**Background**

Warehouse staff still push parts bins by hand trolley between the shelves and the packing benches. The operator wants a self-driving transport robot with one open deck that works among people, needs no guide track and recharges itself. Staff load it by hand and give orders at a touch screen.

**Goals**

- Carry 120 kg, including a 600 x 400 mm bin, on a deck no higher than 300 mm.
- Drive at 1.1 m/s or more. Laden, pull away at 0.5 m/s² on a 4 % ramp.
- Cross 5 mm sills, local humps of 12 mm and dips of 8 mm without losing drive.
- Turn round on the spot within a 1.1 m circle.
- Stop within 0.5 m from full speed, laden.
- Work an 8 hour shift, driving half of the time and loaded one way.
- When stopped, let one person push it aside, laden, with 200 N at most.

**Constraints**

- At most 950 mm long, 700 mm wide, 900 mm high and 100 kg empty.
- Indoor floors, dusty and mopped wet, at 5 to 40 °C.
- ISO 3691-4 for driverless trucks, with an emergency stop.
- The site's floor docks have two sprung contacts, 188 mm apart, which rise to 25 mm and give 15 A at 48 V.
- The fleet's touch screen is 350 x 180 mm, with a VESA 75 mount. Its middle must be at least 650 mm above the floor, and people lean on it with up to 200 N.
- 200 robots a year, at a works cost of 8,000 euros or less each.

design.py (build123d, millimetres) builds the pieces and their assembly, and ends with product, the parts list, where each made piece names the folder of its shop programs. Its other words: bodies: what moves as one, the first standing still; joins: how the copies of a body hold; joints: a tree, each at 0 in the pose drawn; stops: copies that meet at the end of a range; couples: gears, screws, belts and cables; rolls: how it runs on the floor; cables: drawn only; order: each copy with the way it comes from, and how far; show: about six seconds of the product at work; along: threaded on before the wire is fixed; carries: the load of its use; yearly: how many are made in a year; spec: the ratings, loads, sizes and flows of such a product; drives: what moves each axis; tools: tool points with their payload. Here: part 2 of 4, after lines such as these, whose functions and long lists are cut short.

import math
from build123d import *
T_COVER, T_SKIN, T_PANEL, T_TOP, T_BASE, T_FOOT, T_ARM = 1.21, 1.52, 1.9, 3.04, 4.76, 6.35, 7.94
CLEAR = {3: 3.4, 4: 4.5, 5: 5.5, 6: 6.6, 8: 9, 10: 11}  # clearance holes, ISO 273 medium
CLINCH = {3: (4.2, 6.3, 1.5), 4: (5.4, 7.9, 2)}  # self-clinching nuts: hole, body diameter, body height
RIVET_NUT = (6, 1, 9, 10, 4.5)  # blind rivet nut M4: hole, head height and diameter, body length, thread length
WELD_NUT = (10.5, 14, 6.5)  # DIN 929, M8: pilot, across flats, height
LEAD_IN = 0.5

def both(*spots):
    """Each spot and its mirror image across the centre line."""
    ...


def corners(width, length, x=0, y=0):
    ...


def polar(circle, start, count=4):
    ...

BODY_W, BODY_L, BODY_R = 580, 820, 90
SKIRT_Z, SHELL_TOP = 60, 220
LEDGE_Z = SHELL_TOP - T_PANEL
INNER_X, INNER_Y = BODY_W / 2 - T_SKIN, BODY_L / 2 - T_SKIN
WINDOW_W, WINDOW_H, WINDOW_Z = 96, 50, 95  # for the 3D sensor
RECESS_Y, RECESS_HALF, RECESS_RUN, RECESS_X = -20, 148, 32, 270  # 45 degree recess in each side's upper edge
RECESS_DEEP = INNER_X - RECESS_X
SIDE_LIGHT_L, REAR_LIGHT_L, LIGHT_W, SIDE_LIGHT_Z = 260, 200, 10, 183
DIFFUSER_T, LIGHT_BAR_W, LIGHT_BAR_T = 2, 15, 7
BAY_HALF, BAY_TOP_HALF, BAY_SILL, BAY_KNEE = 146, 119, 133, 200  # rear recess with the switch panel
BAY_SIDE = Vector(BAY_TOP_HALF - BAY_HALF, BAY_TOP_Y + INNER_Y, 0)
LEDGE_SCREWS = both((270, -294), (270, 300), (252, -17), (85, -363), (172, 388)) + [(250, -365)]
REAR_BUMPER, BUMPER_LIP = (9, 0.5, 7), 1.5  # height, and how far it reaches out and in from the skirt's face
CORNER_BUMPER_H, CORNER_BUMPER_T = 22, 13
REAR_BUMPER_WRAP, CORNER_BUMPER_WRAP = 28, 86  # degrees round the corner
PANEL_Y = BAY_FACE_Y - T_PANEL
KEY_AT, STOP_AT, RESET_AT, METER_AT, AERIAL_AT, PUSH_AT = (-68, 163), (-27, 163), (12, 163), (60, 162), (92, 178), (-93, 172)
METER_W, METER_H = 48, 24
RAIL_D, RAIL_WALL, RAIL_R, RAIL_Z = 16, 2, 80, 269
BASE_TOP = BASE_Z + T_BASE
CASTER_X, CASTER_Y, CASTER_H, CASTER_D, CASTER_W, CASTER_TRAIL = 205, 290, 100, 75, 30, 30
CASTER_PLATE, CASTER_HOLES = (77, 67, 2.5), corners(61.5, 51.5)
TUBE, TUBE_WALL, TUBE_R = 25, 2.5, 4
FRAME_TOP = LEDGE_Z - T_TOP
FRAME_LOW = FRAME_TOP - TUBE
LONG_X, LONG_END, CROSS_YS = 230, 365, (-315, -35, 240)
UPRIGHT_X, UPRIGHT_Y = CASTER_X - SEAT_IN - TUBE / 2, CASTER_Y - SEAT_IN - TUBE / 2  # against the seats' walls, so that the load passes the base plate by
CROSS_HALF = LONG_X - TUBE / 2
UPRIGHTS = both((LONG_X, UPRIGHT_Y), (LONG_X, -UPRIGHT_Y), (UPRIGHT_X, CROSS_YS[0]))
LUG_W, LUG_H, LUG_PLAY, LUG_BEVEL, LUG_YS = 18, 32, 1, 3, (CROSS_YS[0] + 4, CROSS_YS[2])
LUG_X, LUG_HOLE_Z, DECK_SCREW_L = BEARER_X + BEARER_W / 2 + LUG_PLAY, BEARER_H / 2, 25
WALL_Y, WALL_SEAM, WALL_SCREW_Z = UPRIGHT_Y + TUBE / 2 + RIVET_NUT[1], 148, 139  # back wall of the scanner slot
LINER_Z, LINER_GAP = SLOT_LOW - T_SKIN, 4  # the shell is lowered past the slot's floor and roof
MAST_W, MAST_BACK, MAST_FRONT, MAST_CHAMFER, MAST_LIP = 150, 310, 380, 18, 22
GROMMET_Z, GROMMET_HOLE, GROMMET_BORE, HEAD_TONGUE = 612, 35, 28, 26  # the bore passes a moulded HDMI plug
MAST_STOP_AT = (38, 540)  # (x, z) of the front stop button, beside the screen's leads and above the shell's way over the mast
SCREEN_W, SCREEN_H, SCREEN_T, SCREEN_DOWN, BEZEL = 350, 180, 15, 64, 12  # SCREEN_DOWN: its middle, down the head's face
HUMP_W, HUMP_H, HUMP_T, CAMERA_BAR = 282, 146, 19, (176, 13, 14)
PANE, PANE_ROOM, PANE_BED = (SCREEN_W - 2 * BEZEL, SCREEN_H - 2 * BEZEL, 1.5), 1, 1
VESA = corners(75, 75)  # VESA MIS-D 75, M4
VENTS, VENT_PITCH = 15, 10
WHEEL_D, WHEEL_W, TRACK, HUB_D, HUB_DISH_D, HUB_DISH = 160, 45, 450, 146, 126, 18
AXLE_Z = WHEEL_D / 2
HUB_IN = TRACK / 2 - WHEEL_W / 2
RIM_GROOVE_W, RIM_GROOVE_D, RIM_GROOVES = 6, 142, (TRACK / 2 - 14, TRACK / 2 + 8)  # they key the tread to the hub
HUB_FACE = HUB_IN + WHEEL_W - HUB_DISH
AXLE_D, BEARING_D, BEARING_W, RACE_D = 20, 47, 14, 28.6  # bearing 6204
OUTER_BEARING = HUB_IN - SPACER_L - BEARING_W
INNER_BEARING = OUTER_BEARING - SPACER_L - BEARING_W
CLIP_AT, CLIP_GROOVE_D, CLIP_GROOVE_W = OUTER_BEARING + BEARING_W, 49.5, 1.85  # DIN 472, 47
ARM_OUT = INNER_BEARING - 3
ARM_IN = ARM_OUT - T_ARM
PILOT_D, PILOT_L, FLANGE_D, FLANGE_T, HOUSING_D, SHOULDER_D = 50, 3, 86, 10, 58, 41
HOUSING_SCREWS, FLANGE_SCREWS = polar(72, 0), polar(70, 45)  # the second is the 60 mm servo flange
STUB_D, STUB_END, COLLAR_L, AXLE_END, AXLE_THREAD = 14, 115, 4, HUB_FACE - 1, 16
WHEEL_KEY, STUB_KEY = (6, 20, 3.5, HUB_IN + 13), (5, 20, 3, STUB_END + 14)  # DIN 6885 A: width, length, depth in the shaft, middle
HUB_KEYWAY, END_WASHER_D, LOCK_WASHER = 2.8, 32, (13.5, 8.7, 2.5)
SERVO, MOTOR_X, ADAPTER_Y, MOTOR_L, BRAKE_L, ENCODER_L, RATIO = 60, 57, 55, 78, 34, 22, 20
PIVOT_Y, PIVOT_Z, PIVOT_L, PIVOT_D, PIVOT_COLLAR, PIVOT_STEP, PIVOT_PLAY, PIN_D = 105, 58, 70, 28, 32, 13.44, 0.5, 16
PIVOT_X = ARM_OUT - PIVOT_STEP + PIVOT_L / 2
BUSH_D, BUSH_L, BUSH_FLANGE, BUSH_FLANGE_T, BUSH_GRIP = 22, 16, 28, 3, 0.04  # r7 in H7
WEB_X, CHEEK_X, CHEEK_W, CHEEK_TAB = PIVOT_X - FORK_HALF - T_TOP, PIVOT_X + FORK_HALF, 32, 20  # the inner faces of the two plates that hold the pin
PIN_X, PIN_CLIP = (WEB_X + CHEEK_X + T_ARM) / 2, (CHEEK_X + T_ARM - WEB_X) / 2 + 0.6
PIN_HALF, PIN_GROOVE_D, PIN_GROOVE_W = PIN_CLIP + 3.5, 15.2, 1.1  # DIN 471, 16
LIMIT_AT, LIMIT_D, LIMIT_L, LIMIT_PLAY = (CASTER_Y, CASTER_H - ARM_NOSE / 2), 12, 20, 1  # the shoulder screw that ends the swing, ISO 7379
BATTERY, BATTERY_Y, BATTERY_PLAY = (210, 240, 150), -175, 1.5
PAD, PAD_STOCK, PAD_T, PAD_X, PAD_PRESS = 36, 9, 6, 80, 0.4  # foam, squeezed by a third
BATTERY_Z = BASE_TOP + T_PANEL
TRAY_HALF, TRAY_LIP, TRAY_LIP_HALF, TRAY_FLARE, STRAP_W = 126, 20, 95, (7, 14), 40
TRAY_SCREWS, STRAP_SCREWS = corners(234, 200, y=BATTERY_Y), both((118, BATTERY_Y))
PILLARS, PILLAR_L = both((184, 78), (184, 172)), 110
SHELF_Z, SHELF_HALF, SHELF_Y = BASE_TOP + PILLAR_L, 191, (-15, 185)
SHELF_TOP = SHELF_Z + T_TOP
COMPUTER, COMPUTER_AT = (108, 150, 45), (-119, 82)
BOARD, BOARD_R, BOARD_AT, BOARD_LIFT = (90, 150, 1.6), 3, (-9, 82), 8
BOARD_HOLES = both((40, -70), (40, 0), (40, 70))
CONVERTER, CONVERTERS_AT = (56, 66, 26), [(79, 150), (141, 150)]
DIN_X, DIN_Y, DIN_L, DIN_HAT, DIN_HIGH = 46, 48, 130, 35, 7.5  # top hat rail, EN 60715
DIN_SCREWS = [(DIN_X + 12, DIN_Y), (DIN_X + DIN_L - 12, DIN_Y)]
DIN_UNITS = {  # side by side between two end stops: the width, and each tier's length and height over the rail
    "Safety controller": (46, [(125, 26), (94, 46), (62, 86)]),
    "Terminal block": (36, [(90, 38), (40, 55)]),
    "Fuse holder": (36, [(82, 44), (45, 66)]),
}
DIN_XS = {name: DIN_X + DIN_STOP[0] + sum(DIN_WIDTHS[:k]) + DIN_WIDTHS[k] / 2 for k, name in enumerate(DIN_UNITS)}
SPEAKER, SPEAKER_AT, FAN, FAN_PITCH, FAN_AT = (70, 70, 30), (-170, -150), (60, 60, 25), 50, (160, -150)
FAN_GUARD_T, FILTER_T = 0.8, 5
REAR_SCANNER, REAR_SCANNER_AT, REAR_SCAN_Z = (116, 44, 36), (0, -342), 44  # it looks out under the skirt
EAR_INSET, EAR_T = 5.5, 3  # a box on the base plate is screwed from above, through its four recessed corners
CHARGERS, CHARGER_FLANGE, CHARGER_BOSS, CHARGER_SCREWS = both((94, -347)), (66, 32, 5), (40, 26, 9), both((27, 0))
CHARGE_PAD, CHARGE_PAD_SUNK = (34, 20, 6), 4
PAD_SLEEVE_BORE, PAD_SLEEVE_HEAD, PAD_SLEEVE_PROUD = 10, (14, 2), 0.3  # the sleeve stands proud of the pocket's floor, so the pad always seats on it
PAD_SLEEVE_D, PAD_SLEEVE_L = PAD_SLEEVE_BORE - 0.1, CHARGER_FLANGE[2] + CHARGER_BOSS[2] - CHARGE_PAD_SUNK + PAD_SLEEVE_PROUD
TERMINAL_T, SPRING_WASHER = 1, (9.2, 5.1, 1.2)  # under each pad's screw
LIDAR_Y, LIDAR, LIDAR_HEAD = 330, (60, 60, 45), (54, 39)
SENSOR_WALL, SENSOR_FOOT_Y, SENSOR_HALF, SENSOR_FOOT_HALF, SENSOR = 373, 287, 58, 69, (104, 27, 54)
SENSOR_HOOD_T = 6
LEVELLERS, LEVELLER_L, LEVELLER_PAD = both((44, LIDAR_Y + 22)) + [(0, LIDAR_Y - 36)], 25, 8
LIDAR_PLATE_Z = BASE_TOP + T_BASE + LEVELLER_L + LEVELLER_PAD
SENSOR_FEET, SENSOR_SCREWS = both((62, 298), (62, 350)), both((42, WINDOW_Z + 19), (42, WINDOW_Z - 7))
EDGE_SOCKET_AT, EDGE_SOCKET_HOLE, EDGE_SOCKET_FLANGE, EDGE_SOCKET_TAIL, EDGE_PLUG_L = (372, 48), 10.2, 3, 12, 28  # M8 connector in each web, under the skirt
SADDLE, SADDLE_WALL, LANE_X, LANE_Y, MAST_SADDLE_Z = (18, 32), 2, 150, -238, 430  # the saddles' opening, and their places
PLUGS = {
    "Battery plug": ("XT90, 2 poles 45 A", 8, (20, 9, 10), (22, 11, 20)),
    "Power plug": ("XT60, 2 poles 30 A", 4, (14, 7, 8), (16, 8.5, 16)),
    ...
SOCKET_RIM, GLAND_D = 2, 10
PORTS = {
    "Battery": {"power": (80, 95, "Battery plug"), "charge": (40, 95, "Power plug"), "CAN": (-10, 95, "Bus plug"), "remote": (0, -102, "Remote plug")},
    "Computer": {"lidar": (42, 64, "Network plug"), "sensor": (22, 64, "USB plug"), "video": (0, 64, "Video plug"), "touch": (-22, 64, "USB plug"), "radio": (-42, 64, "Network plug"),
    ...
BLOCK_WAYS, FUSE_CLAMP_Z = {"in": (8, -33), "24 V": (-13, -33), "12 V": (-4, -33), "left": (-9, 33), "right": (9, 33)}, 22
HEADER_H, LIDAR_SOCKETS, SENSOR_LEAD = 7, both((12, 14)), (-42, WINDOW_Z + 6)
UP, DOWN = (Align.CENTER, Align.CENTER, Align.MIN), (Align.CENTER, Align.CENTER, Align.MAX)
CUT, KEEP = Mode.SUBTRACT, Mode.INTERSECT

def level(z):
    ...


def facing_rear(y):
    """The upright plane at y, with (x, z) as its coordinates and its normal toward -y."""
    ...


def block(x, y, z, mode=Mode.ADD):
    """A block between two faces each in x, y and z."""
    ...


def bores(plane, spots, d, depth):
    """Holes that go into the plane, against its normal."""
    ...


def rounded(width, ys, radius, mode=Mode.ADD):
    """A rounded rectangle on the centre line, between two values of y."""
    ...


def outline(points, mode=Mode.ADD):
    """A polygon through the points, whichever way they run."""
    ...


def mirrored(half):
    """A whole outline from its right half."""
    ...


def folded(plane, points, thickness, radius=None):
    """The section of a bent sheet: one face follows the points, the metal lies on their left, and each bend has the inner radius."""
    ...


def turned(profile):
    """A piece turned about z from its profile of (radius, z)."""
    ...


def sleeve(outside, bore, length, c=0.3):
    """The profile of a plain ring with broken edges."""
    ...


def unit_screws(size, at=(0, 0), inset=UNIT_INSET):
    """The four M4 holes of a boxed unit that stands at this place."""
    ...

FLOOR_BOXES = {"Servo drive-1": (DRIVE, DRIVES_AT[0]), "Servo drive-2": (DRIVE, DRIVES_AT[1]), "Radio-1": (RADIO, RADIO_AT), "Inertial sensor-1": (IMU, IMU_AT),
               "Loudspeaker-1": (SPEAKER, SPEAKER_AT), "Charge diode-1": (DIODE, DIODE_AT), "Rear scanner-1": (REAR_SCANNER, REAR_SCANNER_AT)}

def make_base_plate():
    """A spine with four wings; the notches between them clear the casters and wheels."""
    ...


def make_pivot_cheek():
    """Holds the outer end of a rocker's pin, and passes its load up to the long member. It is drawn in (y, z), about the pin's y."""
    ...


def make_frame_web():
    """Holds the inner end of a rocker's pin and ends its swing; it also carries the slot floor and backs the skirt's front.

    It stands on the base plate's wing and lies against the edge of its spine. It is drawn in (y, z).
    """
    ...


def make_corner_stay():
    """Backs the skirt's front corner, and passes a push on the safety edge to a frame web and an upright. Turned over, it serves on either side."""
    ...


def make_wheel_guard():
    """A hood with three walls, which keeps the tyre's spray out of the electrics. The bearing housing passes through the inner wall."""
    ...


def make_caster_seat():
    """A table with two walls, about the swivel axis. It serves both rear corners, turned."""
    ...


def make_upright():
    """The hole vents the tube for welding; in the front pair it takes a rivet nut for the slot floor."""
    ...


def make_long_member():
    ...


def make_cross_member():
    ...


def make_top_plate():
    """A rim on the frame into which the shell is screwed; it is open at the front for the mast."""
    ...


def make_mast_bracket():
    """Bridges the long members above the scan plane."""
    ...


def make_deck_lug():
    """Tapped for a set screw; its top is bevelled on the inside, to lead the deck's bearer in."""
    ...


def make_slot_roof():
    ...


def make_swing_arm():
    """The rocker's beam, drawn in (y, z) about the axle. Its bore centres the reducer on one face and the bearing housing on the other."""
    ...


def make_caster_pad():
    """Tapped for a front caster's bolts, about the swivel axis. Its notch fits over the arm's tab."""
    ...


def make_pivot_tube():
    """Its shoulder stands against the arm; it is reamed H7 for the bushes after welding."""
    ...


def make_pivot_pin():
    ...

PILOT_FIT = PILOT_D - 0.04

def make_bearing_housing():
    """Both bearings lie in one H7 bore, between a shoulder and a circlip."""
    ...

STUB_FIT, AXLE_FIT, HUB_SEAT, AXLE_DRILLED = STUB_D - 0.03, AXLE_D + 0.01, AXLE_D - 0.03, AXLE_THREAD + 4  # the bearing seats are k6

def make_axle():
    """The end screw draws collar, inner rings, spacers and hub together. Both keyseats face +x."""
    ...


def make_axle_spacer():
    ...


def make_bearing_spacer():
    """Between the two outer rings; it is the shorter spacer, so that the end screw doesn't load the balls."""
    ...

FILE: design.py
def make_end_washer():
    with BuildPart() as washer:
        Cylinder(END_WASHER_D / 2, T_BASE, align=UP)
        bores(level(T_BASE), [(0, 0)], CLEAR[8], T_BASE)
    return washer.part


RIM = [(HUB_D / 2, HUB_IN), *[corner for z in RIM_GROOVES for corner in ((HUB_D / 2, z), (RIM_GROOVE_D / 2, z), (RIM_GROOVE_D / 2, z + RIM_GROOVE_W), (HUB_D / 2, z + RIM_GROOVE_W))],
       (HUB_D / 2, HUB_IN + WHEEL_W)]


def make_wheel_hub():
    """Its rim is grooved, so that the tread can't walk off, and knurled, so that it can't creep round."""
    bore, dish, out, c = AXLE_D / 2, HUB_DISH_D / 2, HUB_IN + WHEEL_W, LEAD_IN
    with BuildPart() as hub:
        add(turned([(bore + c, HUB_IN), *RIM, (dish + 1, out), (dish, out - 1), (dish, HUB_FACE), (bore, HUB_FACE), (bore, HUB_IN + c)]))
        block((0, bore + HUB_KEYWAY), (-WHEEL_KEY[0] / 2, WHEEL_KEY[0] / 2), (HUB_IN, out), CUT)
    return hub.part


def make_wheel_tread():
    """Polyurethane, moulded on the primed hub; crowned, so that it runs on its middle."""
    edge = WHEEL_D / 2 - 1.5
    with BuildPart() as tread:
        with BuildSketch(Plane.XZ):
            with BuildLine():
                Polyline((edge, HUB_IN), *RIM, (edge, HUB_IN + WHEEL_W))
                ThreePointArc((edge, HUB_IN + WHEEL_W), (WHEEL_D / 2, TRACK / 2), (edge, HUB_IN))
            make_face()
        revolve(axis=Axis.Z)
    return tread.part


# ---------------------------------------------------------------- carriers for battery, electronics and sensors

BATTERY_TOP = BATTERY_Z + BATTERY[2]


def make_battery_tray():
    """Both lips are flared, to catch the pack wherever it comes down through the frame."""
    end, lip, (out, up) = BATTERY[1] / 2 + BATTERY_PLAY + T_PANEL, BASE_TOP + TRAY_LIP, TRAY_FLARE
    with BuildPart() as tray:
        section = [(BATTERY_Y + y, z) for y, z in mirrored([(-end - out, lip + up), (-end, lip), (-end, BASE_TOP)])]
        extrude(folded(Plane.YZ, section, T_PANEL), amount=TRAY_LIP_HALF, both=True)
        block((-TRAY_HALF, TRAY_HALF), (BATTERY_Y - end + 3 * T_PANEL, BATTERY_Y + end - 3 * T_PANEL), (BASE_TOP, BATTERY_Z))
        bores(level(BATTERY_Z), TRAY_SCREWS + STRAP_SCREWS, CLEAR[5], T_PANEL)
    return tray.part


def make_battery_strap():
    leg = BATTERY[0] / 2 + BATTERY_PLAY
    with BuildPart() as strap:
        section = mirrored([(-TRAY_HALF, BATTERY_Z), (-leg, BATTERY_Z), (-leg, BATTERY_TOP + PAD_T)])
        extrude(folded(facing_rear(BATTERY_Y), section, T_PANEL), amount=STRAP_W / 2, both=True)
        bores(level(BATTERY_Z + T_PANEL), STRAP_SCREWS, CLEAR[5], T_PANEL)
    return strap.part


SHELF_UNIT_SCREWS = unit_screws(COMPUTER, COMPUTER_AT) + [spot for at in CONVERTERS_AT for spot in unit_screws(CONVERTER, at)]
BOARD_SPOTS = [(BOARD_AT[0] + x, BOARD_AT[1] + y) for x, y in BOARD_HOLES]


def make_electronics_plate():
    top = level(SHELF_TOP)
    with BuildPart() as plate:
        with BuildSketch(level(SHELF_Z)):
            rounded(2 * SHELF_HALF, SHELF_Y, 6)
        extrude(amount=T_TOP)
        bores(top, PILLARS, CLEAR[5], T_TOP)
        bores(top, SHELF_UNIT_SCREWS, CLEAR[4], T_TOP)
        bores(top, BOARD_SPOTS, CLINCH[3][0], T_TOP)
        bores(top, DIN_SCREWS, CLINCH[4][0], T_TOP)
    return plate.part


def make_control_board():
    """Microcontroller, CAN, RS-232 and the switched outputs."""
    with BuildPart() as board:
        with BuildSketch():
            RectangleRounded(BOARD[0], BOARD[1], BOARD_R)
        extrude(amount=BOARD[2])
        bores(level(BOARD[2]), BOARD_HOLES, 3.2, BOARD[2])
    return board.part


def make_sensor_bracket():
    """Carries the 3D sensor on its wall and the lidar over its foot; the slot floor lies on its top edge."""
    wall = facing_rear(SENSOR_WALL - T_BASE)
    with BuildPart() as bracket:
        extrude(folded(Plane.YZ, [(SENSOR_FOOT_Y, BASE_TOP), (SENSOR_WALL, BASE_TOP), (SENSOR_WALL, LINER_Z)], T_BASE), amount=SENSOR_HALF, both=True)
        block((-SENSOR_FOOT_HALF, SENSOR_FOOT_HALF), (SENSOR_FOOT_Y, SENSOR_WALL - 3 * T_BASE), (BASE_TOP, BASE_TOP + T_BASE))
        with BuildSketch(wall):  # the sensor's lead is laid in from the side
            with Locations((-SENSOR_HALF, SENSOR_LEAD[1])):
                RectangleRounded(2 * (SENSOR_HALF + SENSOR_LEAD[0] + 9), 12, 3)
        extrude(amount=-T_BASE, mode=CUT)
        bores(level(BASE_TOP + T_BASE), LEVELLERS, 4, T_BASE)
        bores(level(BASE_TOP + T_BASE), SENSOR_FEET, CLEAR[4], T_BASE)
        bores(wall, SENSOR_SCREWS, CLEAR[4], T_BASE)
    return bracket.part


def make_lidar_plate():
    """Three screws draw it down on rubber sleeves, and so level the scan."""
    top = level(LIDAR_PLATE_Z + T_BASE)
    with BuildPart() as plate:
        with BuildSketch(level(LIDAR_PLATE_Z)):
            rounded(106, (SENSOR_FOOT_Y, LIDAR_Y + 31), 6)
        extrude(amount=T_BASE)
        bores(top, LEVELLERS + unit_screws(LIDAR, (0, LIDAR_Y)), CLEAR[4], T_BASE)
    return plate.part


def make_charging_block():
    """Its boss hangs through the base plate, and holds one pad over the dock's contact."""
    with BuildPart() as charger:
        Box(*CHARGER_FLANGE, align=UP)
        with BuildSketch():
            RectangleRounded(*CHARGER_BOSS[:2], 4)
        extrude(amount=-CHARGER_BOSS[2])
        with BuildSketch(level(-CHARGER_BOSS[2])):
            RectangleRounded(CHARGE_PAD[0] + 0.2, CHARGE_PAD[1] + 0.2, 4)
        extrude(amount=CHARGE_PAD_SUNK, mode=CUT)
        bores(level(CHARGER_FLANGE[2]), CHARGER_SCREWS, CLEAR[4], CHARGER_FLANGE[2])
        bores(level(CHARGER_FLANGE[2]), [(0, 0)], PAD_SLEEVE_BORE, CHARGER_FLANGE[2] + CHARGER_BOSS[2])
    return charger.part


def make_pad_sleeve():
    """The pad's screw clamps lug, sleeve and pad metal to metal, so that neither current nor contact pressure passes the block."""
    bore, body, head, high, c = CLEAR[5] / 2, PAD_SLEEVE_D / 2, PAD_SLEEVE_HEAD[0] / 2, PAD_SLEEVE_HEAD[1], 0.3
    return turned([(bore, -PAD_SLEEVE_L), (body - c, -PAD_SLEEVE_L), (body, c - PAD_SLEEVE_L), (body, 0), (head, 0), (head, high), (bore, high)])


def make_charging_pad():
    with BuildPart() as pad:
        with BuildSketch():
            RectangleRounded(*CHARGE_PAD[:2], 4)
        extrude(amount=CHARGE_PAD[2])
        chamfer(pad.faces().sort_by(Axis.Z)[0].edges(), 1)  # for the dock's contact to ride up
        bores(level(CHARGE_PAD[2]), [(0, 0)], 5, CHARGE_PAD[2])
    return pad.part


# ---------------------------------------------------------------- standard parts

CAP_HEAD = {4: (7, 3), 5: (8.5, 4), 6: (10, 5), 8: (13, 6)}  # ISO 4762: head, key
RIB_GRIP = 0.04  # the ribs or latch of a plastic plug are drawn as a face that is this much too large
BUTTON_HEAD = {3: (5.7, 2), 4: (7.6, 2.5), 5: (9.5, 3), 6: (10.5, 4), 8: (14, 5)}  # ISO 7380: head, key


def hexagon(across, z, height, mode=Mode.ADD):
    extrude(level(z) * Face(Wire.make_polygon(polar(across / math.cos(math.radians(30)), 0, 6))), amount=height, dir=(0, 0, 1), mode=mode)


def make_cap_screw(d, length):
    head, key = CAP_HEAD[d]
    with BuildPart() as screw:
        Cylinder(head / 2, d, align=UP)
        Cylinder(d / 2, length, align=DOWN)
        hexagon(key, d / 2, d, CUT)
    return screw.part


def make_button_screw(d, length):
    (head, key), high = BUTTON_HEAD[d], 0.55 * d
    with BuildPart() as screw:
        add(turned([(0, -length), (d / 2, -length), (d / 2, 0), (head / 2, 0), (head / 2, 0.15 * high), (0.4 * head, 0.65 * high), (0.27 * head, high), (0, high)]))
        hexagon(key, 0.4 * high, high, CUT)
    return screw.part


def make_hexagon_bolt(d, length, across, high):
    with BuildPart() as bolt:
        hexagon(across, 0, high)
        Cylinder(d / 2, length, align=DOWN)
    return bolt.part


def make_set_screw(d, length):
    with BuildPart() as screw:
        Cylinder(d / 2, length, align=DOWN)
        chamfer(screw.edges().sort_by(Axis.Z)[0], 0.6)
        hexagon(d / 2, -d / 2, d, CUT)
    return screw.part


def make_shoulder_screw():
    """Its shoulder seats on z = 0."""
    r, head, neck, thread = LIMIT_D / 2, (9, 8), (4, 3), (5, 16)
    with BuildPart() as screw:
        add(turned([(0, -thread[1]), (thread[0], -thread[1]), (thread[0], -neck[1]), (neck[0], -neck[1]), (neck[0], 0), (r, 0), (r, LIMIT_L), (head[0], LIMIT_L),
                    (head[0], LIMIT_L + head[1]), (0, LIMIT_L + head[1])]))
        hexagon(6, LIMIT_L + 3, head[1], CUT)
    return screw.part


def make_nut(d, across, high):
    with BuildPart() as nut:
        hexagon(across, 0, high)
        Cylinder(d / 2, high, align=UP, mode=CUT)
    return nut.part


def make_weld_nut():
    pilot, across, high = WELD_NUT
    with BuildPart() as nut:
        hexagon(across, 0, high)
        Cylinder((pilot - 0.1) / 2, 0.9, align=DOWN)
        bores(level(high), [(0, 0)], 8, 2 * high)
    return nut.part


def make_ring(outside, bore, high):
    with BuildPart() as ring:
        Cylinder(outside / 2, high, align=UP)
        Cylinder(bore / 2, high, align=UP, mode=CUT)
    return ring.part


def make_clinch_nut(d):
    shank, body, high = CLINCH[d]
    return turned([(d / 2, -0.9), (shank / 2, -0.9), (shank / 2, 0), (body / 2, 0), (body / 2, high), (d / 2, high)])


def make_standoff(d, across, length, stud):
    """Hexagon standoff: male-female with a stud, else tapped at both ends."""
    with BuildPart() as standoff:
        hexagon(across, 0, length)
        bores(level(length), [(0, 0)], d, 2.5 * d)
        if stud:
            Cylinder(d / 2, stud, align=DOWN)
        else:
            Cylinder(d / 2, 2.5 * d, align=UP, mode=CUT)
    return standoff.part


def make_rivet_nut():
    """Drawn without the collar that setting raises behind the wall."""
    hole, high, head, length, thread = RIVET_NUT
    r, neck = 2, 2.4
    return turned([(r, -length), (hole / 2, -length), (hole / 2, 0), (head / 2, 0), (head / 2, high), (neck, high), (neck, thread - length), (r, thread - length)])


def make_cable_saddle():
    """The leads run through it along y."""
    width, high = SADDLE
    with BuildPart() as saddle:
        Box(width + 3 * SADDLE_WALL, 16, SADDLE_WALL, align=UP)
        with BuildSketch(Plane.XZ):
            with Locations((0, high / 2 + SADDLE_WALL)):
                RectangleRounded(width + 2 * SADDLE_WALL, high + 2 * SADDLE_WALL, 3)
                RectangleRounded(width, high, 1, mode=CUT)
        extrude(amount=3, both=True)
    return saddle.part


def make_key(width, length):
    with BuildPart() as key:
        with BuildSketch():
            SlotOverall(length, width)
        extrude(amount=width)
        chamfer(key.edges().filter_by(Plane.XY), 0.3)
    return key.part


def make_circlip(outside, bore, thickness, gap, lug_circle):
    """DIN 471 or 472, sprung into its groove."""
    with BuildPart() as clip:
        with BuildSketch():
            Circle(outside / 2)
            Circle(bore / 2, mode=CUT)
            with Locations(*both((gap, -math.sqrt((lug_circle / 2) ** 2 - gap**2)))):
                Circle(gap / 2)
                Circle(gap / 5, mode=CUT)
            Rectangle(gap - 0.2, outside, align=(Align.CENTER, Align.MAX), mode=CUT)
        extrude(amount=thickness)
    return clip.part


def make_pivot_bush():
    bore, body, flange, low = PIN_D / 2, (BUSH_D + BUSH_GRIP) / 2, BUSH_FLANGE / 2, BUSH_FLANGE_T - BUSH_L
    return turned([(bore, low), (body - 0.4, low), (body, low + 0.4), (body, 0), (flange, 0), (flange, BUSH_FLANGE_T), (bore, BUSH_FLANGE_T)])


def make_rail_plug():
    with BuildPart() as plug:
        Cylinder(RAIL_D / 2, 3, align=UP)
        fillet(plug.edges().sort_by(Axis.Z)[-1], 1.2)
        Cylinder((RAIL_D + RIB_GRIP) / 2 - RAIL_WALL, 11, align=DOWN)
    return plug.part


def make_grommet():
    bore, neck, lip, t = GROMMET_BORE / 2, GROMMET_HOLE / 2, GROMMET_HOLE / 2 + 3.5, 2.2
    return turned([(bore, t), (lip, t), (lip, 0), (neck, 0), (neck, -T_PANEL), (lip, -T_PANEL), (lip, -T_PANEL - t), (bore, -T_PANEL - t)])


def make_ring_terminal():
    with BuildPart() as terminal:
        Cylinder(4.75, TERMINAL_T, align=UP)
        block((0, 9), (-2.4, 2.4), (0, TERMINAL_T))
        with Locations((14, 0, 3.3)):
            Cylinder(3.3, 13, rotation=(0, 90, 0))
        Cylinder(5.3 / 2, TERMINAL_T, align=UP, mode=CUT)
    return terminal.part


# ---------------------------------------------------------------- casters: the plate's top is z = 0, the wheel trails at -x

CASTER_AXLE = (-CASTER_TRAIL, 0, CASTER_D / 2 - CASTER_H)
CASTER_CROWN, CASTER_SHEET, CASTER_HUB = -11.5, 2.5, 32


def make_caster_plate():
    with BuildPart() as plate:
        with BuildSketch():
            RectangleRounded(*CASTER_PLATE[:2], 6)
        extrude(amount=-CASTER_PLATE[2])
        bores(Plane.XY, CASTER_HOLES, 8.2, CASTER_PLATE[2])
        add(turned([(0, -2.5), (18, -2.5), (23, -6.8), (5, -6.8), (5, -14.2), (7.4, -14.2), (4.8, -16.6), (0, -16.6)]))  # upper race and king pin
    return plate.part


def make_caster_fork():
    outer = CASTER_HUB / 2 + CASTER_SHEET
    with BuildPart() as fork:
        extrude(folded(Plane.YZ, mirrored([(outer, -CASTER_H), (outer, CASTER_CROWN)]), CASTER_SHEET), amount=CASTER_D, both=True)
        with BuildSketch(Plane.XZ):
            outline([(25, CASTER_CROWN), (25, CASTER_CROWN - 9), (7.5 - CASTER_TRAIL, CASTER_AXLE[2] - 7), (-10 - CASTER_TRAIL, CASTER_AXLE[2] + 3), (-25, CASTER_CROWN)])
            with Locations((-CASTER_TRAIL, CASTER_AXLE[2])):
                Circle(10.5)
        extrude(amount=outer, both=True, mode=KEEP)
        with Locations((0, 0, CASTER_CROWN)):  # lower race
            Cone(25, 23, 4.6, align=UP)
            Cylinder(5.1, 12, mode=CUT)
        with Locations(Location(CASTER_AXLE, (90, 0, 0))):
            Cylinder(4, 2 * outer)
            with Locations((0, 0, outer + 2), (0, 0, -outer - 2)):
                Cylinder(6.5, 4)
    return fork.part


def make_caster_wheel():
    with BuildPart() as wheel:
        with Locations(Location(CASTER_AXLE, (90, 0, 0))):
            Cylinder(CASTER_D / 2, CASTER_W)
        fillet(wheel.edges().filter_by(GeomType.CIRCLE), 4)
        with Locations(Location(CASTER_AXLE, (90, 0, 0))):
            with Locations((0, 0, CASTER_W / 2), (0, 0, -CASTER_W / 2)):
                Cylinder(26, 12, mode=CUT)
            Cylinder(9, CASTER_HUB - 0.4)
            Cylinder(4.1, CASTER_HUB, mode=CUT)
    return wheel.part


# ---------------------------------------------------------------- reducer and servo motor

MOTOR = Plane((0, ADAPTER_Y, MOTOR_X), (1, 0, 0), (0, 1, 0))  # the motor's flange, in the drive module
BEVEL_R, SLEEVE_R, SHAFT_L = 17, 12, 28


def race(z, gap):
    """The bearing that locates a shaft in the reducer's case."""
    return [(SLEEVE_R + gap, z - gap), (SLEEVE_R + 7 + gap, z - gap), (SLEEVE_R + 7 + gap, z + 10 + gap), (SLEEVE_R + gap, z + 10 + gap)]


def reducer_output_profile(gap):
    return [(0, MOTOR_X + 9 - gap), (8.5 + gap, MOTOR_X + 9 - gap), (BEVEL_R - 0.5 + gap, MOTOR_X + BEVEL_R - gap), (BEVEL_R - 0.5 + gap, MOTOR_X + BEVEL_R + 4 + gap),
            (SLEEVE_R + gap, MOTOR_X + BEVEL_R + 4 + gap), *race(ARM_IN - 30, gap), (SLEEVE_R + gap, ARM_IN + PILOT_L), (0, ARM_IN + PILOT_L)]


def reducer_input_profile(gap):
    return [(0, 9 - gap - ADAPTER_Y), (8.5 + gap, 9 - gap - ADAPTER_Y), (BEVEL_R - 0.5 + gap, BEVEL_R - gap - ADAPTER_Y), (BEVEL_R - 0.5 + gap, BEVEL_R + 4 + gap - ADAPTER_Y),
            (SLEEVE_R + gap, BEVEL_R + 4 + gap - ADAPTER_Y), *race(-26, gap), (SLEEVE_R + gap, -PILOT_L - 1 + 10 * gap), (0, -PILOT_L - 1 + 10 * gap)]


def make_reducer_case():
    """Bevel box, planetary stage and output flange; the motor adapter faces +y."""
    with BuildPart() as case:
        with Locations((0, 0, MOTOR_X)):
            Box(SERVO, SERVO, SERVO)
        chamfer(case.edges(), 3)
        with Locations((0, 0, MOTOR_X)):
            Cylinder(SERVO / 2 - 2, ARM_IN - MOTOR_X, align=UP)
        with BuildSketch(level(ARM_IN - 12), MOTOR.offset(-12)):
            RectangleRounded(SERVO, SERVO, 5)
        extrude(amount=12)
        with Locations((0, 0, ARM_IN)):
            Cylinder(PILOT_FIT / 2, PILOT_L, align=UP)
        with Locations(MOTOR):
            Cylinder(SERVO / 2 - 4, ADAPTER_Y, align=DOWN)
        bores(MOTOR, [(0, 0)], PILOT_D, PILOT_L + 0.5)
        bores(MOTOR, FLANGE_SCREWS, 5, 10)
        bores(level(ARM_IN), FLANGE_SCREWS, 5, 10)
        add(turned(reducer_output_profile(0.1)), mode=CUT)
        add(MOTOR.location * turned(reducer_input_profile(0.1)), mode=CUT)
        with Locations((0, 0, MOTOR_X)):  # the room in which the bevels mesh
            Box(2 * BEVEL_R + 2, 2 * BEVEL_R + 2, 2 * BEVEL_R + 2, mode=CUT)
    return case.part


def make_reducer_output():
    """Hollow, with a DIN 6885 keyway."""
    with BuildPart() as output:
        add(turned(reducer_output_profile(0)))
        bores(level(ARM_IN + PILOT_L), [(0, 0)], STUB_D, ARM_IN + PILOT_L - STUB_END + 2)
        block((0, STUB_D / 2 + 2.3), (-STUB_KEY[0] / 2, STUB_KEY[0] / 2), (STUB_END, ARM_OUT), CUT)
    return output.part


def make_reducer_input():
    with BuildPart() as pinion:
        add(turned(reducer_input_profile(0)))
        bores(Plane.XY, [(0, 0)], STUB_D, SHAFT_L + 1)
        block((0, STUB_D / 2 + 2.3), (-STUB_KEY[0] / 2, STUB_KEY[0] / 2), (-SHAFT_L, 0), CUT)
    return pinion.part


def make_motor_stator():
    with BuildPart() as stator:
        with BuildSketch():
            RectangleRounded(SERVO, SERVO, 5)
        extrude(amount=7)
        with BuildSketch():
            Rectangle(SERVO, SERVO)
            Rectangle(SERVO - 1, SERVO - 1, rotation=45, mode=KEEP)
        extrude(amount=MOTOR_L)
        Cylinder(PILOT_FIT / 2, PILOT_L, align=DOWN)
        bores(level(7), FLANGE_SCREWS, CLEAR[5], 7)
        bores(level(MOTOR_L), [(0, 0)], STUB_D + 0.1, MOTOR_L + PILOT_L)
        bores(level(MOTOR_L - 10), [(0, 0)], 31, MOTOR_L - 20)
    return stator.part


def make_motor_rotor():
    """Keyed shaft and magnets; its tail runs through the brake to the encoder."""
    r, tail = STUB_FIT / 2, MOTOR_L + BRAKE_L + 8
    with BuildPart() as rotor:
        add(turned([(0, -SHAFT_L), (r, -SHAFT_L), (r, 10.1), (15, 10.1), (15, MOTOR_L - 10.1), (r, MOTOR_L - 10.1), (r, MOTOR_L - 1), (4, MOTOR_L - 1), (4, tail), (0, tail)]))
        block((0, STUB_D / 2 + 2), (-STUB_KEY[0] / 2, STUB_KEY[0] / 2), (2 - SHAFT_L, -6))
    return rotor.part


def make_motor_brake():
    return turned(sleeve(SERVO - 3, 8.2, BRAKE_L, 0.8))


MOTOR_GLANDS, GLAND_L = [(0, -14), (0, 14)], 8


def make_motor_encoder():
    """The end cap, with the glands of the power and the encoder cable."""
    with BuildPart() as encoder:
        Cylinder(SERVO / 2 - 3, ENCODER_L, align=UP)
        fillet(encoder.edges().sort_by(Axis.Z)[-1], 3)
        with Locations(*MOTOR_GLANDS):
            Cylinder(6.5, ENCODER_L + GLAND_L, align=UP)
        Cylinder(4.1, 9, align=UP, mode=CUT)
    return encoder.part


# ---------------------------------------------------------------- electrical units


def prism(size, z, grow=0):
    """The outline of a plug's nose, grip or socket."""
    with BuildSketch(level(z)) as section:
        if len(size) == 2:
            Circle((size[0] + grow) / 2)
        else:
            Rectangle(size[0] + grow, size[1] + grow)
            chamfer(section.vertices().sort_by(Axis((0, 0, 0), (1, 1, 0)))[-1], 1.5)  # it goes in one way only
    return section.sketch


def make_plug(name):
    """Drawn without its contacts and latch."""
    *_, nose, grip = PLUGS[name]
    with BuildPart() as plug:
        extrude(prism(grip, 0), amount=grip[-1], dir=(0, 0, 1))
        extrude(prism(nose, 0, RIB_GRIP), amount=nose[-1], dir=(0, 0, -1))
    return plug.part


def socket(x, y, z, plug):
    """The socket for this plug on a face at z, or a gland."""
    nose = PLUGS[plug][2] if plug else (GLAND_D - 3, 0)
    extrude(Pos(x, y) * prism(nose, z, 3), amount=SOCKET_RIM, dir=(0, 0, 1))
    if plug:
        extrude(Pos(x, y) * prism(nose, z + SOCKET_RIM), amount=nose[-1] + 0.5, dir=(0, 0, -1), mode=CUT)


def make_edge_socket():
    """Its flange seats on z = 0."""
    flange, tail = EDGE_SOCKET_FLANGE, EDGE_SOCKET_TAIL
    return turned([(0, -tail), (5, -tail), (5, 0), (6.5, 0), (6.5, flange), (4, flange), (4, flange - 7), (0, flange - 7)])


def make_edge_plug():
    """Moulded on the safety edge's lead; its ring screws into the socket."""
    return turned([(0, -6), (4, -6), (4, 0), (5, 0), (5, EDGE_PLUG_L - 10), (3, EDGE_PLUG_L), (0, EDGE_PLUG_L)])


def make_socket_cap():
    """Keeps dust and water out of the push socket."""
    return turned([(0, -6), (4, -6), (4, 0), (5, 0), (5, 5), (0, 5)])


def make_boxed_unit(size, ports=(), fins=0, held="below"):
    """A case on z = 0 with its sockets and cooling fins on top, held by M4 screws from "below" or from "above", or by a "strap"."""
    width, length, high = size
    with BuildPart() as unit:
        Box(width, length, high, align=UP)
        fillet(unit.edges() if held == "strap" else unit.edges().filter_by(Axis.Z), 4)
        if fins:
            with Locations((0, 0 if length > width else -12, high)):
                with GridLocations(8, 1, fins, 1):
                    Box(2, length - 46, 8, align=UP)
        for x, y, plug in dict(ports).values():
            socket(x, y, high, plug)
        if held == "below":
            bores(level(8), unit_screws(size), 4, 8)
        if held == "above":
            with BuildSketch(level(EAR_T)):
                with Locations(*corners(width, length)):
                    RectangleRounded(4 * EAR_INSET, 4 * EAR_INSET, 4)
            extrude(amount=high, mode=CUT)
            bores(level(EAR_T), unit_screws(size, inset=EAR_INSET), CLEAR[4], EAR_T)
    return unit.part


def make_rear_scanner():
    with BuildPart() as scanner:
        add(make_boxed_unit(REAR_SCANNER, PORTS["Rear scanner"], held="above"))
        with BuildSketch(facing_rear(-REAR_SCANNER[1] / 2)):  # window
            with Locations((0, REAR_SCAN_Z - BASE_TOP)):
                SlotOverall(84, 10)
        extrude(amount=-0.6, mode=CUT)
    return scanner.part


def make_battery():
    with BuildPart() as battery:
        add(make_boxed_unit(BATTERY, PORTS["Battery"], held="strap"))
        with Locations((0, -65, BATTERY[2])):  # sunk carrying handle
            Box(120, 50, 28, align=DOWN, mode=CUT)
            Box(120, 14, 8, align=DOWN)
    return battery.part


def make_battery_pad():
    """As the strap presses it on the battery; one lies beside each leg."""
    with BuildPart() as pad:
        with BuildSketch():
            RectangleRounded(PAD, PAD, 4)
        extrude(amount=PAD_T + PAD_PRESS)
    return pad.part


def make_lidar():
    with BuildPart() as lidar:
        add(make_boxed_unit(LIDAR))
        with Locations((0, 0, LIDAR[2])):
            Cone(LIDAR_HEAD[0] / 2, LIDAR_HEAD[0] / 2 - 4, LIDAR_HEAD[1], align=UP)
        with Locations(*[Location((x, -LIDAR[1] / 2, z), (90, 0, 0)) for x, z in LIDAR_SOCKETS]):  # M12 sockets
            Cylinder(6, 6, align=UP)
    return lidar.part


def make_depth_sensor():
    with BuildPart() as sensor:
        with BuildSketch(facing_rear(SENSOR_WALL)):
            with Locations((0, WINDOW_Z)):
                RectangleRounded(SENSOR[0], SENSOR[2], 5)
        extrude(amount=-SENSOR[1])
        bores(facing_rear(SENSOR_WALL), SENSOR_SCREWS, 4, 8)
        bores(facing_rear(SENSOR_WALL + SENSOR[1] - 0.6), [(x, WINDOW_Z) for x in (-28, 0, 28)], 16, 0.6)  # laser and lenses
    return sensor.part


def make_sensor_hood():
    """Shades the sensor's face, which stands back from the skirt so that a knock lands on the frame's webs."""
    with BuildPart() as hood:
        with BuildSketch(facing_rear(SENSOR_WALL + SENSOR[1])):
            with Locations((0, WINDOW_Z)):
                RectangleRounded(SENSOR[0], SENSOR[2], 5)
                RectangleRounded(WINDOW_W - 2, WINDOW_H - 6, 4, mode=CUT)
        extrude(amount=-SENSOR_HOOD_T)
    return hood.part


def make_fan_frame():
    with BuildPart() as frame:
        with BuildSketch():
            RectangleRounded(*FAN[:2], 4)
            Circle(28.5, mode=CUT)
        extrude(amount=FAN[2])
        Cylinder(15.5, 3, align=UP)
        with PolarLocations(22, 4):
            Box(15, 3.5, 3, align=UP)
        bores(level(FAN[2]), corners(FAN_PITCH, FAN_PITCH), 4.3, FAN[2])
    return frame.part


def make_fan_guard():
    with BuildPart() as guard:
        with BuildSketch():
            RectangleRounded(*FAN[:2], 4)
            for radius in (28, 21, 14):
                Circle(radius, mode=CUT)
                Circle(radius - 5.5)
            with PolarLocations(0, 2, 45, 180):
                Rectangle(58, 2)
        extrude(amount=FAN_GUARD_T)
        bores(level(FAN_GUARD_T), corners(FAN_PITCH, FAN_PITCH), 4.3, FAN_GUARD_T)
    return guard.part


def make_fan_filter():
    """The cassette; its mesh is left out."""
    with BuildPart() as cassette:
        with BuildSketch():
            RectangleRounded(*FAN[:2], 4)
            Circle(28.5, mode=CUT)
            with PolarLocations(0, 2, 0, 180):
                Rectangle(58, 2)
        extrude(amount=FILTER_T)
        bores(level(FILTER_T), corners(FAN_PITCH, FAN_PITCH), 4.3, FILTER_T)
    return cassette.part


def make_fan_rotor():
    with BuildPart() as rotor:
        with Locations((0, 0, 13.5)):
            Cylinder(15.5, 21)
            with PolarLocations(20.5, 7):
                Box(12, 1.2, 20, rotation=(35, 0, 0))
    return rotor.part


def make_din_rail():
    with BuildPart() as rail:
        extrude(folded(Plane.YZ, mirrored([(-DIN_HAT / 2, DIN_HIGH - 1), (-13.5, DIN_HIGH - 1), (-13.5, 0)]), 1, 0.8), amount=DIN_L, dir=(1, 0, 0))
        bores(level(1), [(x - DIN_X, 0) for x, _ in DIN_SCREWS], CLEAR[4], 1)
    return rail.part


def din_height(name, y):
    return DIN_HIGH + max(high for length, high in DIN_UNITS[name][1] if abs(y) < length / 2)


def make_din_module(width, tiers):
    """A stepped case whose sprung foot grips both lips of the rail."""
    hat, highs = DIN_HAT / 2, [4] + [DIN_HIGH + high for _, high in tiers]
    steps = [(length / 2, z) for (length, _), *riser in zip(tiers, highs, highs[1:]) for z in riser]
    with BuildPart() as module:
        with BuildSketch(Plane.YZ):
            outline(mirrored([(hat, DIN_HIGH), (hat, DIN_HIGH - 1), (hat - 1.5, DIN_HIGH - 1), (hat - 1.5, 4), *steps]))
        extrude(amount=width / 2, both=True)
    return module.part


def make_safety_controller():
    """Each of its four plugs has its own number of poles, and stands on a tier of its own for the fingers."""
    name = "Safety controller"
    with BuildPart() as controller:
        add(make_din_module(*DIN_UNITS[name]))
        for x, y, plug in PORTS[name].values():
            socket(x, y, din_height(name, y), plug)
    return controller.part


def make_terminal_block():
    name = "Terminal block"
    with BuildPart() as terminals:
        add(make_din_module(*DIN_UNITS[name]))
        for x, y in BLOCK_WAYS.values():
            bores(level(din_height(name, y)), [(x, y - 3), (x, y + 3)], 3.5, 10)
    return terminals.part

def make_fuse_holder():
    name = "Fuse holder"
    width, ((length, _), _) = DIN_UNITS[name]
    with BuildPart() as holder:
        add(make_din_module(*DIN_UNITS[name]))
        for way in (-1, 1):
            bores(Plane((0, way * length / 2, DIN_HIGH + FUSE_CLAMP_Z), (1, 0, 0), (0, way, 0)), both((width / 4, 0)), 7, 10)
        bores(level(din_height(name, length / 2 - 9)), corners(width / 2, length - 18), 6, 8)  # the clamps' screws
    return holder.part


def make_light_bar(length):
    """An LED strip in an aluminium channel, on mounting tape."""
    with BuildPart() as bar:
        Box(length + 10, LIGHT_BAR_W, LIGHT_BAR_T, align=DOWN)
        chamfer(bar.edges().filter_by(Axis.X).group_by(Axis.Z)[0], 1.5)
    return bar.part


def bumper_section(plane, high, proud, inside):
    """A rubber section under the skirt, with a lip that is bonded to the skirt's inside. The skirt's outer face is x = 0."""
    with BuildSketch(plane) as section:
        outline([(-T_SKIN, 12), (-T_SKIN - BUMPER_LIP, 12), (-T_SKIN - BUMPER_LIP, 0), (-inside, -1), (-inside, -high), (proud, -high), (proud, 0), (-T_SKIN, 0)])
        fillet([v for v in section.vertices() if v.X > 0 and v.Y < 0], 0.4 * high)
    return section.sketch


def make_rear_bumper():
    centre = (BODY_W / 2 - BODY_R, BODY_R - BODY_L / 2, 0)
    with BuildPart() as bumper:
        extrude(bumper_section(Plane((0, -BODY_L / 2, SKIRT_Z), (0, -1, 0), (-1, 0, 0)), *REAR_BUMPER), amount=centre[0], dir=(1, 0, 0))
        revolve(bumper_section(Plane((centre[0], -BODY_L / 2, SKIRT_Z), (0, -1, 0), (-1, 0, 0)), *REAR_BUMPER), Axis(centre, (0, 0, 1)), REAR_BUMPER_WRAP)
        mirror(about=Plane.YZ)
    return bumper.part


def make_corner_bumper():
    """Its whole back is bonded on the skirt's tongue, so that a push squeezes it and closes its contacts."""
    with BuildPart() as bumper:
        with BuildSketch(Plane.XZ) as section:
            with Locations((BODY_R, SKIRT_Z)):
                Rectangle(CORNER_BUMPER_T, CORNER_BUMPER_H, align=(Align.MIN, Align.MAX))
            fillet(section.vertices().group_by(Axis.X)[-1], 0.4 * CORNER_BUMPER_H)
        revolve(axis=Axis.Z, revolution_arc=CORNER_BUMPER_WRAP)
    return bumper.part


# ---------------------------------------------------------------- screen: its back lies on z = 0, its top is at +y

SCREEN_SOCKETS = [(112, -HUMP_H / 2), (92, -HUMP_H / 2), (-120, -HUMP_H / 2)]  # video, touch, supply
SCREEN_PLUG_L = 8


def make_screen_case():
    with BuildPart() as case:
        with BuildSketch():
            RectangleRounded(HUMP_W - 10, HUMP_H - 6, 6)
        with BuildSketch(level(HUMP_T)):
            RectangleRounded(HUMP_W, HUMP_H + 4, 9)
        loft()
        with BuildSketch(level(HUMP_T)):
            RectangleRounded(SCREEN_W, SCREEN_H, 7)
        extrude(amount=SCREEN_T)
        fillet(case.faces().filter_by(Plane.XY).group_by(Axis.Z)[1][0].outer_wire().edges(), 3)
        with Locations((0, 0, HUMP_T + SCREEN_T)):
            Box(PANE[0] + 2 * PANE_ROOM, PANE[1] + 2 * PANE_ROOM, PANE[2] + PANE_BED, align=DOWN, mode=CUT)
        with Locations((0, HUMP_H / 2, HUMP_T / 2 - 1)):
            with GridLocations(VENT_PITCH, 1, VENTS, 1):
                Box(4, 10, 9, mode=CUT)
        bores(level(8), VESA, 4, 8)
        bores(level(3), corners(HUMP_W - 26, HUMP_H - 22), 7, 3)  # sunk case screws
        bores(level(HUMP_T + 2), both(*[(SCREEN_W / 2 - 10, y) for y in (-72, 0, 72)]), 6, 2)
        with Locations(*[(x, y, HUMP_T / 2) for x, y in SCREEN_SOCKETS]):  # moulded plugs of its three leads
            Box(14, 2 * SCREEN_PLUG_L, 9)
    return case.part


def make_screen_glass():
    with BuildPart() as glass:
        Box(*PANE, align=DOWN)
    return glass.part


def make_screen_gasket():
    with BuildPart() as gasket:
        Box(PANE[0], PANE[1], PANE_BED, align=DOWN)
        Box(PANE[0] - 12, PANE[1] - 12, PANE_BED, align=DOWN, mode=CUT)
    return gasket.part


def make_camera_bar():
    with BuildPart() as bar:
        Box(*CAMERA_BAR, align=(Align.CENTER, Align.MIN, Align.MAX))
        fillet(bar.edges().filter_by(Axis.Z).group_by(Axis.Y)[-1], 2)
        bores(Plane.XY, [(x, CAMERA_BAR[1] / 2) for x in (-40, 0, 40)], 7, 1)
    return bar.part


# ---------------------------------------------------------------- panel controls: the panel's front is z = 0


def make_key_switch_body():
    with BuildPart() as head:
        add(turned([(0, -45), (9.5, -45), (9.5, -16), (11, -16), (11, 0), (15, 0), (15, 7.5), (13.5, 9), (9.65, 9), (9.65, 2), (0, 2)]))
        block((-12.7, -10), (-1.5, 1.5), (-1.6, 0))  # lug in the hole's notch
    return head.part


def make_key_switch_key():
    """The lock barrel with its key."""
    with BuildPart() as key:
        with Locations((0, 0, 2.1)):
            Cylinder(9.5, 8.4, align=UP)
            Box(2, 8, 20, align=UP)
        with BuildSketch(Plane.YZ):
            with Locations((0, 30)):
                RectangleRounded(22, 22, 7)
            with Locations((0, 36)):
                Circle(2, mode=CUT)
        extrude(amount=3, both=True)
    return key.part


def make_stop_body():
    return turned([(0, -9.5), (8, -9.5), (8, 0), (10, 0), (10, 4), (9, 5), (6.7, 5), (6.7, 0), (0, 0)])


def make_stop_head():
    with BuildPart() as head:
        with Locations((0, 0, 9)):
            Cylinder(13.5, 10, align=UP)
        fillet(head.edges().sort_by(Axis.Z)[-1], 5)
        with Locations((0, 0, 4.1)):
            Cylinder(6.55, 6, align=UP)
    return head.part


def make_stop_contacts():
    with BuildPart() as contacts:
        block((-10, 10), (-10, 10), (-15.5, -9.5))
        with Locations((-4.4, 0, -15.5), (4.4, 0, -15.5)):
            Box(8.5, 17.8, 12.5, align=DOWN)
    return contacts.part


def make_reset_body():
    return turned([(0, -26), (7, -26), (7, -15), (8, -15), (8, 0), (10, 0), (10, 1.2), (9.2, 2), (7.6, 2), (7.6, -3), (0, -3)])


def make_reset_button():
    return turned([(0, -0.5), (7.5, -0.5), (7.5, 2), (7, 2.5), (0, 2.5)])


def make_meter():
    """Two sprung barbs snap behind the panel."""
    half = METER_W / 2 - 1.7
    with BuildPart() as meter:
        with BuildSketch():
            RectangleRounded(METER_W, METER_H, 1.5)
        extrude(amount=2.5)
        bores(level(2.5), [(0, 0)], 5, 0.5)  # charge lamp
        with BuildSketch(Plane.XZ):
            outline(mirrored([(half, 0), (half, -T_PANEL), (half + 0.8, -T_PANEL), (half, -8), (half, -20)]))
            with Locations(*both((half - 1.8, -2))):
                Rectangle(1.6, 14, align=(Align.CENTER, Align.MAX), mode=CUT)
        extrude(amount=METER_H / 2 - 1.7, both=True)
    return meter.part


def make_aerial():
    with BuildPart() as aerial:
        Cylinder(6, 15, align=UP)
        fillet(aerial.edges().sort_by(Axis.Z)[-1], 3)
        Cylinder(3, 10, align=DOWN)
    return aerial.part


# ---------------------------------------------------------------- places


def on(plane, spots, turn=Location()):
    return [plane.location * Pos(*spot) * turn for spot in spots]


def outward(side, x, y, z):
    """A place on one side of the robot, with its z pointing outward and its y up."""
    return Plane((side * x, y, z), (0, side, 0), (side, 0, 0)).location


def upright_plates(x, t, y=0, z=0):
    """The places of two plates that are drawn in (y, z), with their inner faces at x on either side."""
    return [Plane.YZ.location * Pos(y, z, face) for face in (-x - t, x)]


FLIP = Rot(180, 0, 0)
X, Y, Z = Vector(1, 0, 0), Vector(0, 1, 0), Vector(0, 0, 1)
SIDES = {"left": -1, "right": 1}
MODULES = [Plane((0, 0, AXLE_Z), (0, 0, -side), (side, 0, 0)).location for side in SIDES.values()]
CASTERS = [Location((x, y, 0), (0, 0, turn)) for (x, y), turn in zip(corners(2 * CASTER_X, 2 * CASTER_Y), (180, 270, 180, 0))]
REAR_CASTERS, FRONT_CASTERS = CASTERS[:2], CASTERS[2:]
CASTER_FORKS = [Location((x, y, CASTER_H), (0, 0, -90)) for x, y in corners(2 * CASTER_X, 2 * CASTER_Y)]
PIVOTS = [outward(side, 0, PIVOT_Y, PIVOT_Z) for side in SIDES.values()]
SIDE_LIGHTS = [Plane((side * INNER_X, RECESS_Y, SIDE_LIGHT_Z), (0, 1, 0), (side, 0, 0)).location for side in SIDES.values()]
RECESSES = [Plane((side * (RECESS_X + RECESS_DEEP / 2), RECESS_Y, LEDGE_Z - RECESS_DEEP / 2), (0, 1, 0), (side, 0, 1)).location for side in SIDES.values()]
CHEEKS = [Plane((side * BAY_HALF, -INNER_Y, 0), (side * BAY_SIDE.X, BAY_SIDE.Y, 0), (BAY_SIDE.Y, -side * BAY_SIDE.X, 0)).location * Pos(0, 0, min(side, 0) * T_SKIN) for side in SIDES.values()]
PANEL = facing_rear(PANEL_Y)
STOP_PLACES = [PANEL.location * Pos(STOP_AT), facing_rear(MAST_FRONT).location * Pos(MAST_STOP_AT) * FLIP]
CHARGER_PLACES = on(level(BASE_TOP), CHARGERS)
BOXES = {  # copy: size, and where it stands
    "Battery-1": (BATTERY, (0, BATTERY_Y, BATTERY_Z)), "Computer-1": (COMPUTER, (*COMPUTER_AT, SHELF_TOP)),
    "Converter 24 V-1": (CONVERTER, (*CONVERTERS_AT[0], SHELF_TOP)), "Converter 12 V-1": (CONVERTER, (*CONVERTERS_AT[1], SHELF_TOP)),
    **{unit: (size, (*at, BASE_TOP)) for unit, (size, at) in FLOOR_BOXES.items()},
}
SOCKETS = {(unit, port): (Vector(at) + Vector(x, y, size[2] + SOCKET_RIM), plug) for unit, (size, at) in BOXES.items() for port, (x, y, plug) in PORTS[unit[:-2]].items()}
SOCKETS.update({(f"{name}-1", port): (Vector(DIN_XS[name] + x, DIN_Y + y, SHELF_TOP + din_height(name, y) + SOCKET_RIM), plug)
                for name in ["Safety controller"] for port, (x, y, plug) in PORTS[name].items()})
TERMINALS = [place * Location((0, 0, CHARGER_FLANGE[2] + PAD_SLEEVE_HEAD[1]), (0, 0, 90)) for place in CHARGER_PLACES]
CORNERS = [Location((side * (BODY_W / 2 - BODY_R), BODY_L / 2 - BODY_R, 0), (0, 0, 90 - 45 * side - CORNER_BUMPER_WRAP / 2)) for side in SIDES.values()]
LUGS = [outward(side, LUG_X, y, FRAME_TOP) for y in LUG_YS for side in SIDES.values()]
EDGE_SOCKETS = [outward(side, WEB_X + T_TOP, *EDGE_SOCKET_AT) for side in SIDES.values()]
SADDLES = [Pos(LANE_X, LANE_Y, CASTER_H + T_BASE), Pos(LANE_X, CROSS_YS[1], FRAME_LOW) * FLIP, facing_rear(MAST_FRONT - T_PANEL).location * Pos(0, MAST_SADDLE_Z)]


def stands(unit):
    return Pos(BOXES[unit][1])


def in_modules(*places):
    return [module * place for module in MODULES for place in places]


def key_place(key, d):
    return Plane((d / 2 - key[2], 0, key[3]), (0, 0, 1), (1, 0, 0)).location


def on_rail(name):
    return Pos(DIN_XS[name], DIN_Y, SHELF_TOP)


def plugged(name):
    return copies_of(make_plug(name), [Pos(at) for at, plug in SOCKETS.values() if plug == name])


def copies_of(piece, places):
    return [place * piece for place in places]


if __name__ == "__main__":
    m3x6, m3x8, m4x8, m4x10, m4x12 = (make_button_screw(*size) for size in ((3, 6), (3, 8), (4, 8), (4, 10), (4, 12)))
    m5x10, m5x16 = make_cap_screw(5, 10), make_cap_screw(5, 16)
    assembly = Compound(children=[
        make_base_plate(),  # Base plate-1
        *copies_of(make_caster_seat(), REAR_CASTERS),  # Caster seat
        *copies_of(make_weld_nut(), [place * hole for place in REAR_CASTERS for hole in on(level(CASTER_H + T_BASE), CASTER_HOLES)]),  # Caster nut
        *copies_of(make_pivot_cheek(), [outward(side, CHEEK_X, PIVOT_Y, 0) for side in SIDES.values()]),  # Pivot cheek
        *copies_of(make_frame_web(), upright_plates(WEB_X, T_TOP)),  # Frame web
        *copies_of(make_corner_stay(), [Location((0, 0, SKIRT_Z + T_TOP), (0, 180, 0)), Pos(0, 0, SKIRT_Z)]),  # Corner stay
        *copies_of(make_wheel_guard(), [Rot(0, 0, 180), Rot(0, 0, 0)]),  # Wheel guard
        *copies_of(make_upright(), on(level(BASE_TOP), UPRIGHTS)),  # Upright
        *copies_of(make_long_member(), on(facing_rear(LONG_END), both((LONG_X, FRAME_LOW + TUBE / 2)))),  # Long member
        *copies_of(make_cross_member(), on(Plane.YZ.offset(-CROSS_HALF), [(y, FRAME_LOW + TUBE / 2) for y in CROSS_YS])),  # Cross member
        make_top_plate(),  # Top plate-1
        *copies_of(make_clinch_nut(4), on(level(FRAME_TOP), LEDGE_SCREWS, FLIP)),  # Ledge nut
        *copies_of(make_rivet_nut(), on(facing_rear(UPRIGHT_Y + TUBE / 2), both((LONG_X, WALL_SCREW_Z)), FLIP)),  # Slot floor nut
        *copies_of(make_cable_saddle(), SADDLES),  # Cable saddle
        make_mast_bracket(),  # Mast bracket-1
        make_slot_roof(),  # Slot roof-1
        *copies_of(make_deck_lug(), LUGS),  # Deck lug
        *copies_of(make_caster_plate(), [place * Pos(0, 0, CASTER_H) for place in CASTERS]),  # Caster plate
        *copies_of(make_caster_fork(), CASTER_FORKS),  # Caster fork
        *copies_of(make_caster_wheel(), CASTER_FORKS),  # Caster wheel
        *copies_of(make_hexagon_bolt(8, 14, 13, 5.3), [place * hole for place in CASTERS for hole in on(level(CASTER_H - CASTER_PLATE[2]), CASTER_HOLES, FLIP)]),  # Caster bolt

        *copies_of(make_pivot_pin(), [place * Pos(0, 0, PIN_X) for place in PIVOTS]),  # Pivot pin
        *copies_of(make_circlip(19, PIN_GROOVE_D, 1, 3.3, 19), [place * Pos(0, 0, PIN_X + x) for place in PIVOTS for x in (PIN_CLIP, -PIN_CLIP - 1)]),  # Pin circlip
        *copies_of(make_swing_arm(), upright_plates(ARM_IN, T_ARM, z=AXLE_Z)),  # Swing arm
        *copies_of(make_pivot_tube(), [place * Pos(0, 0, PIVOT_X - PIVOT_L / 2) for place in PIVOTS]),  # Pivot tube
        *copies_of(make_caster_pad(), [place * Pos(0, 0, CASTER_H) for place in FRONT_CASTERS]),  # Caster pad
        *copies_of(make_pivot_bush(), [place * end for place in PIVOTS for end in (Pos(0, 0, PIVOT_X + PIVOT_L / 2), Pos(0, 0, PIVOT_X - PIVOT_L / 2) * FLIP)]),  # Pivot bush
        *copies_of(make_shoulder_screw(), [outward(side, ARM_IN, *LIMIT_AT) * FLIP for side in SIDES.values()]),  # Limit screw
        *copies_of(make_bearing_housing(), MODULES),  # Bearing housing
        *copies_of(make_cap_screw(6, 16), in_modules(*on(level(ARM_OUT + FLANGE_T), HOUSING_SCREWS))),  # Housing screw
        *copies_of(make_ring(BEARING_D, RACE_D + 0.1, BEARING_W), in_modules(Pos(0, 0, INNER_BEARING), Pos(0, 0, OUTER_BEARING))),  # Bearing outer ring
        *copies_of(make_ring(RACE_D, AXLE_D, BEARING_W), in_modules(Pos(0, 0, INNER_BEARING), Pos(0, 0, OUTER_BEARING))),  # Bearing inner ring
        *copies_of(make_bearing_spacer(), in_modules(Pos(0, 0, INNER_BEARING + BEARING_W))),  # Bearing spacer
        *copies_of(make_circlip(CLIP_GROOVE_D, 42, 1.75, 6, 42), in_modules(Pos(0, 0, CLIP_AT))),  # Bearing circlip
        *copies_of(make_axle(), MODULES),  # Axle
        *copies_of(make_axle_spacer(), in_modules(Pos(0, 0, INNER_BEARING + BEARING_W), Pos(0, 0, CLIP_AT))),  # Axle spacer
        *copies_of(make_key(*STUB_KEY[:2]), in_modules(key_place(STUB_KEY, STUB_D))),  # Reducer key
        *copies_of(make_key(*WHEEL_KEY[:2]), in_modules(key_place(WHEEL_KEY, AXLE_D))),  # Wheel key
        *copies_of(make_wheel_hub(), MODULES),  # Wheel hub
        *copies_of(make_wheel_tread(), MODULES),  # Wheel tread
        *copies_of(make_end_washer(), in_modules(Pos(0, 0, HUB_FACE))),  # End washer
        *copies_of(make_ring(*LOCK_WASHER), in_modules(Pos(0, 0, HUB_FACE + T_BASE))),  # Lock washer
        *copies_of(make_cap_screw(8, 20), in_modules(Pos(0, 0, HUB_FACE + T_BASE + LOCK_WASHER[2]))),  # Wheel screw
        *copies_of(make_reducer_case(), MODULES),  # Reducer case
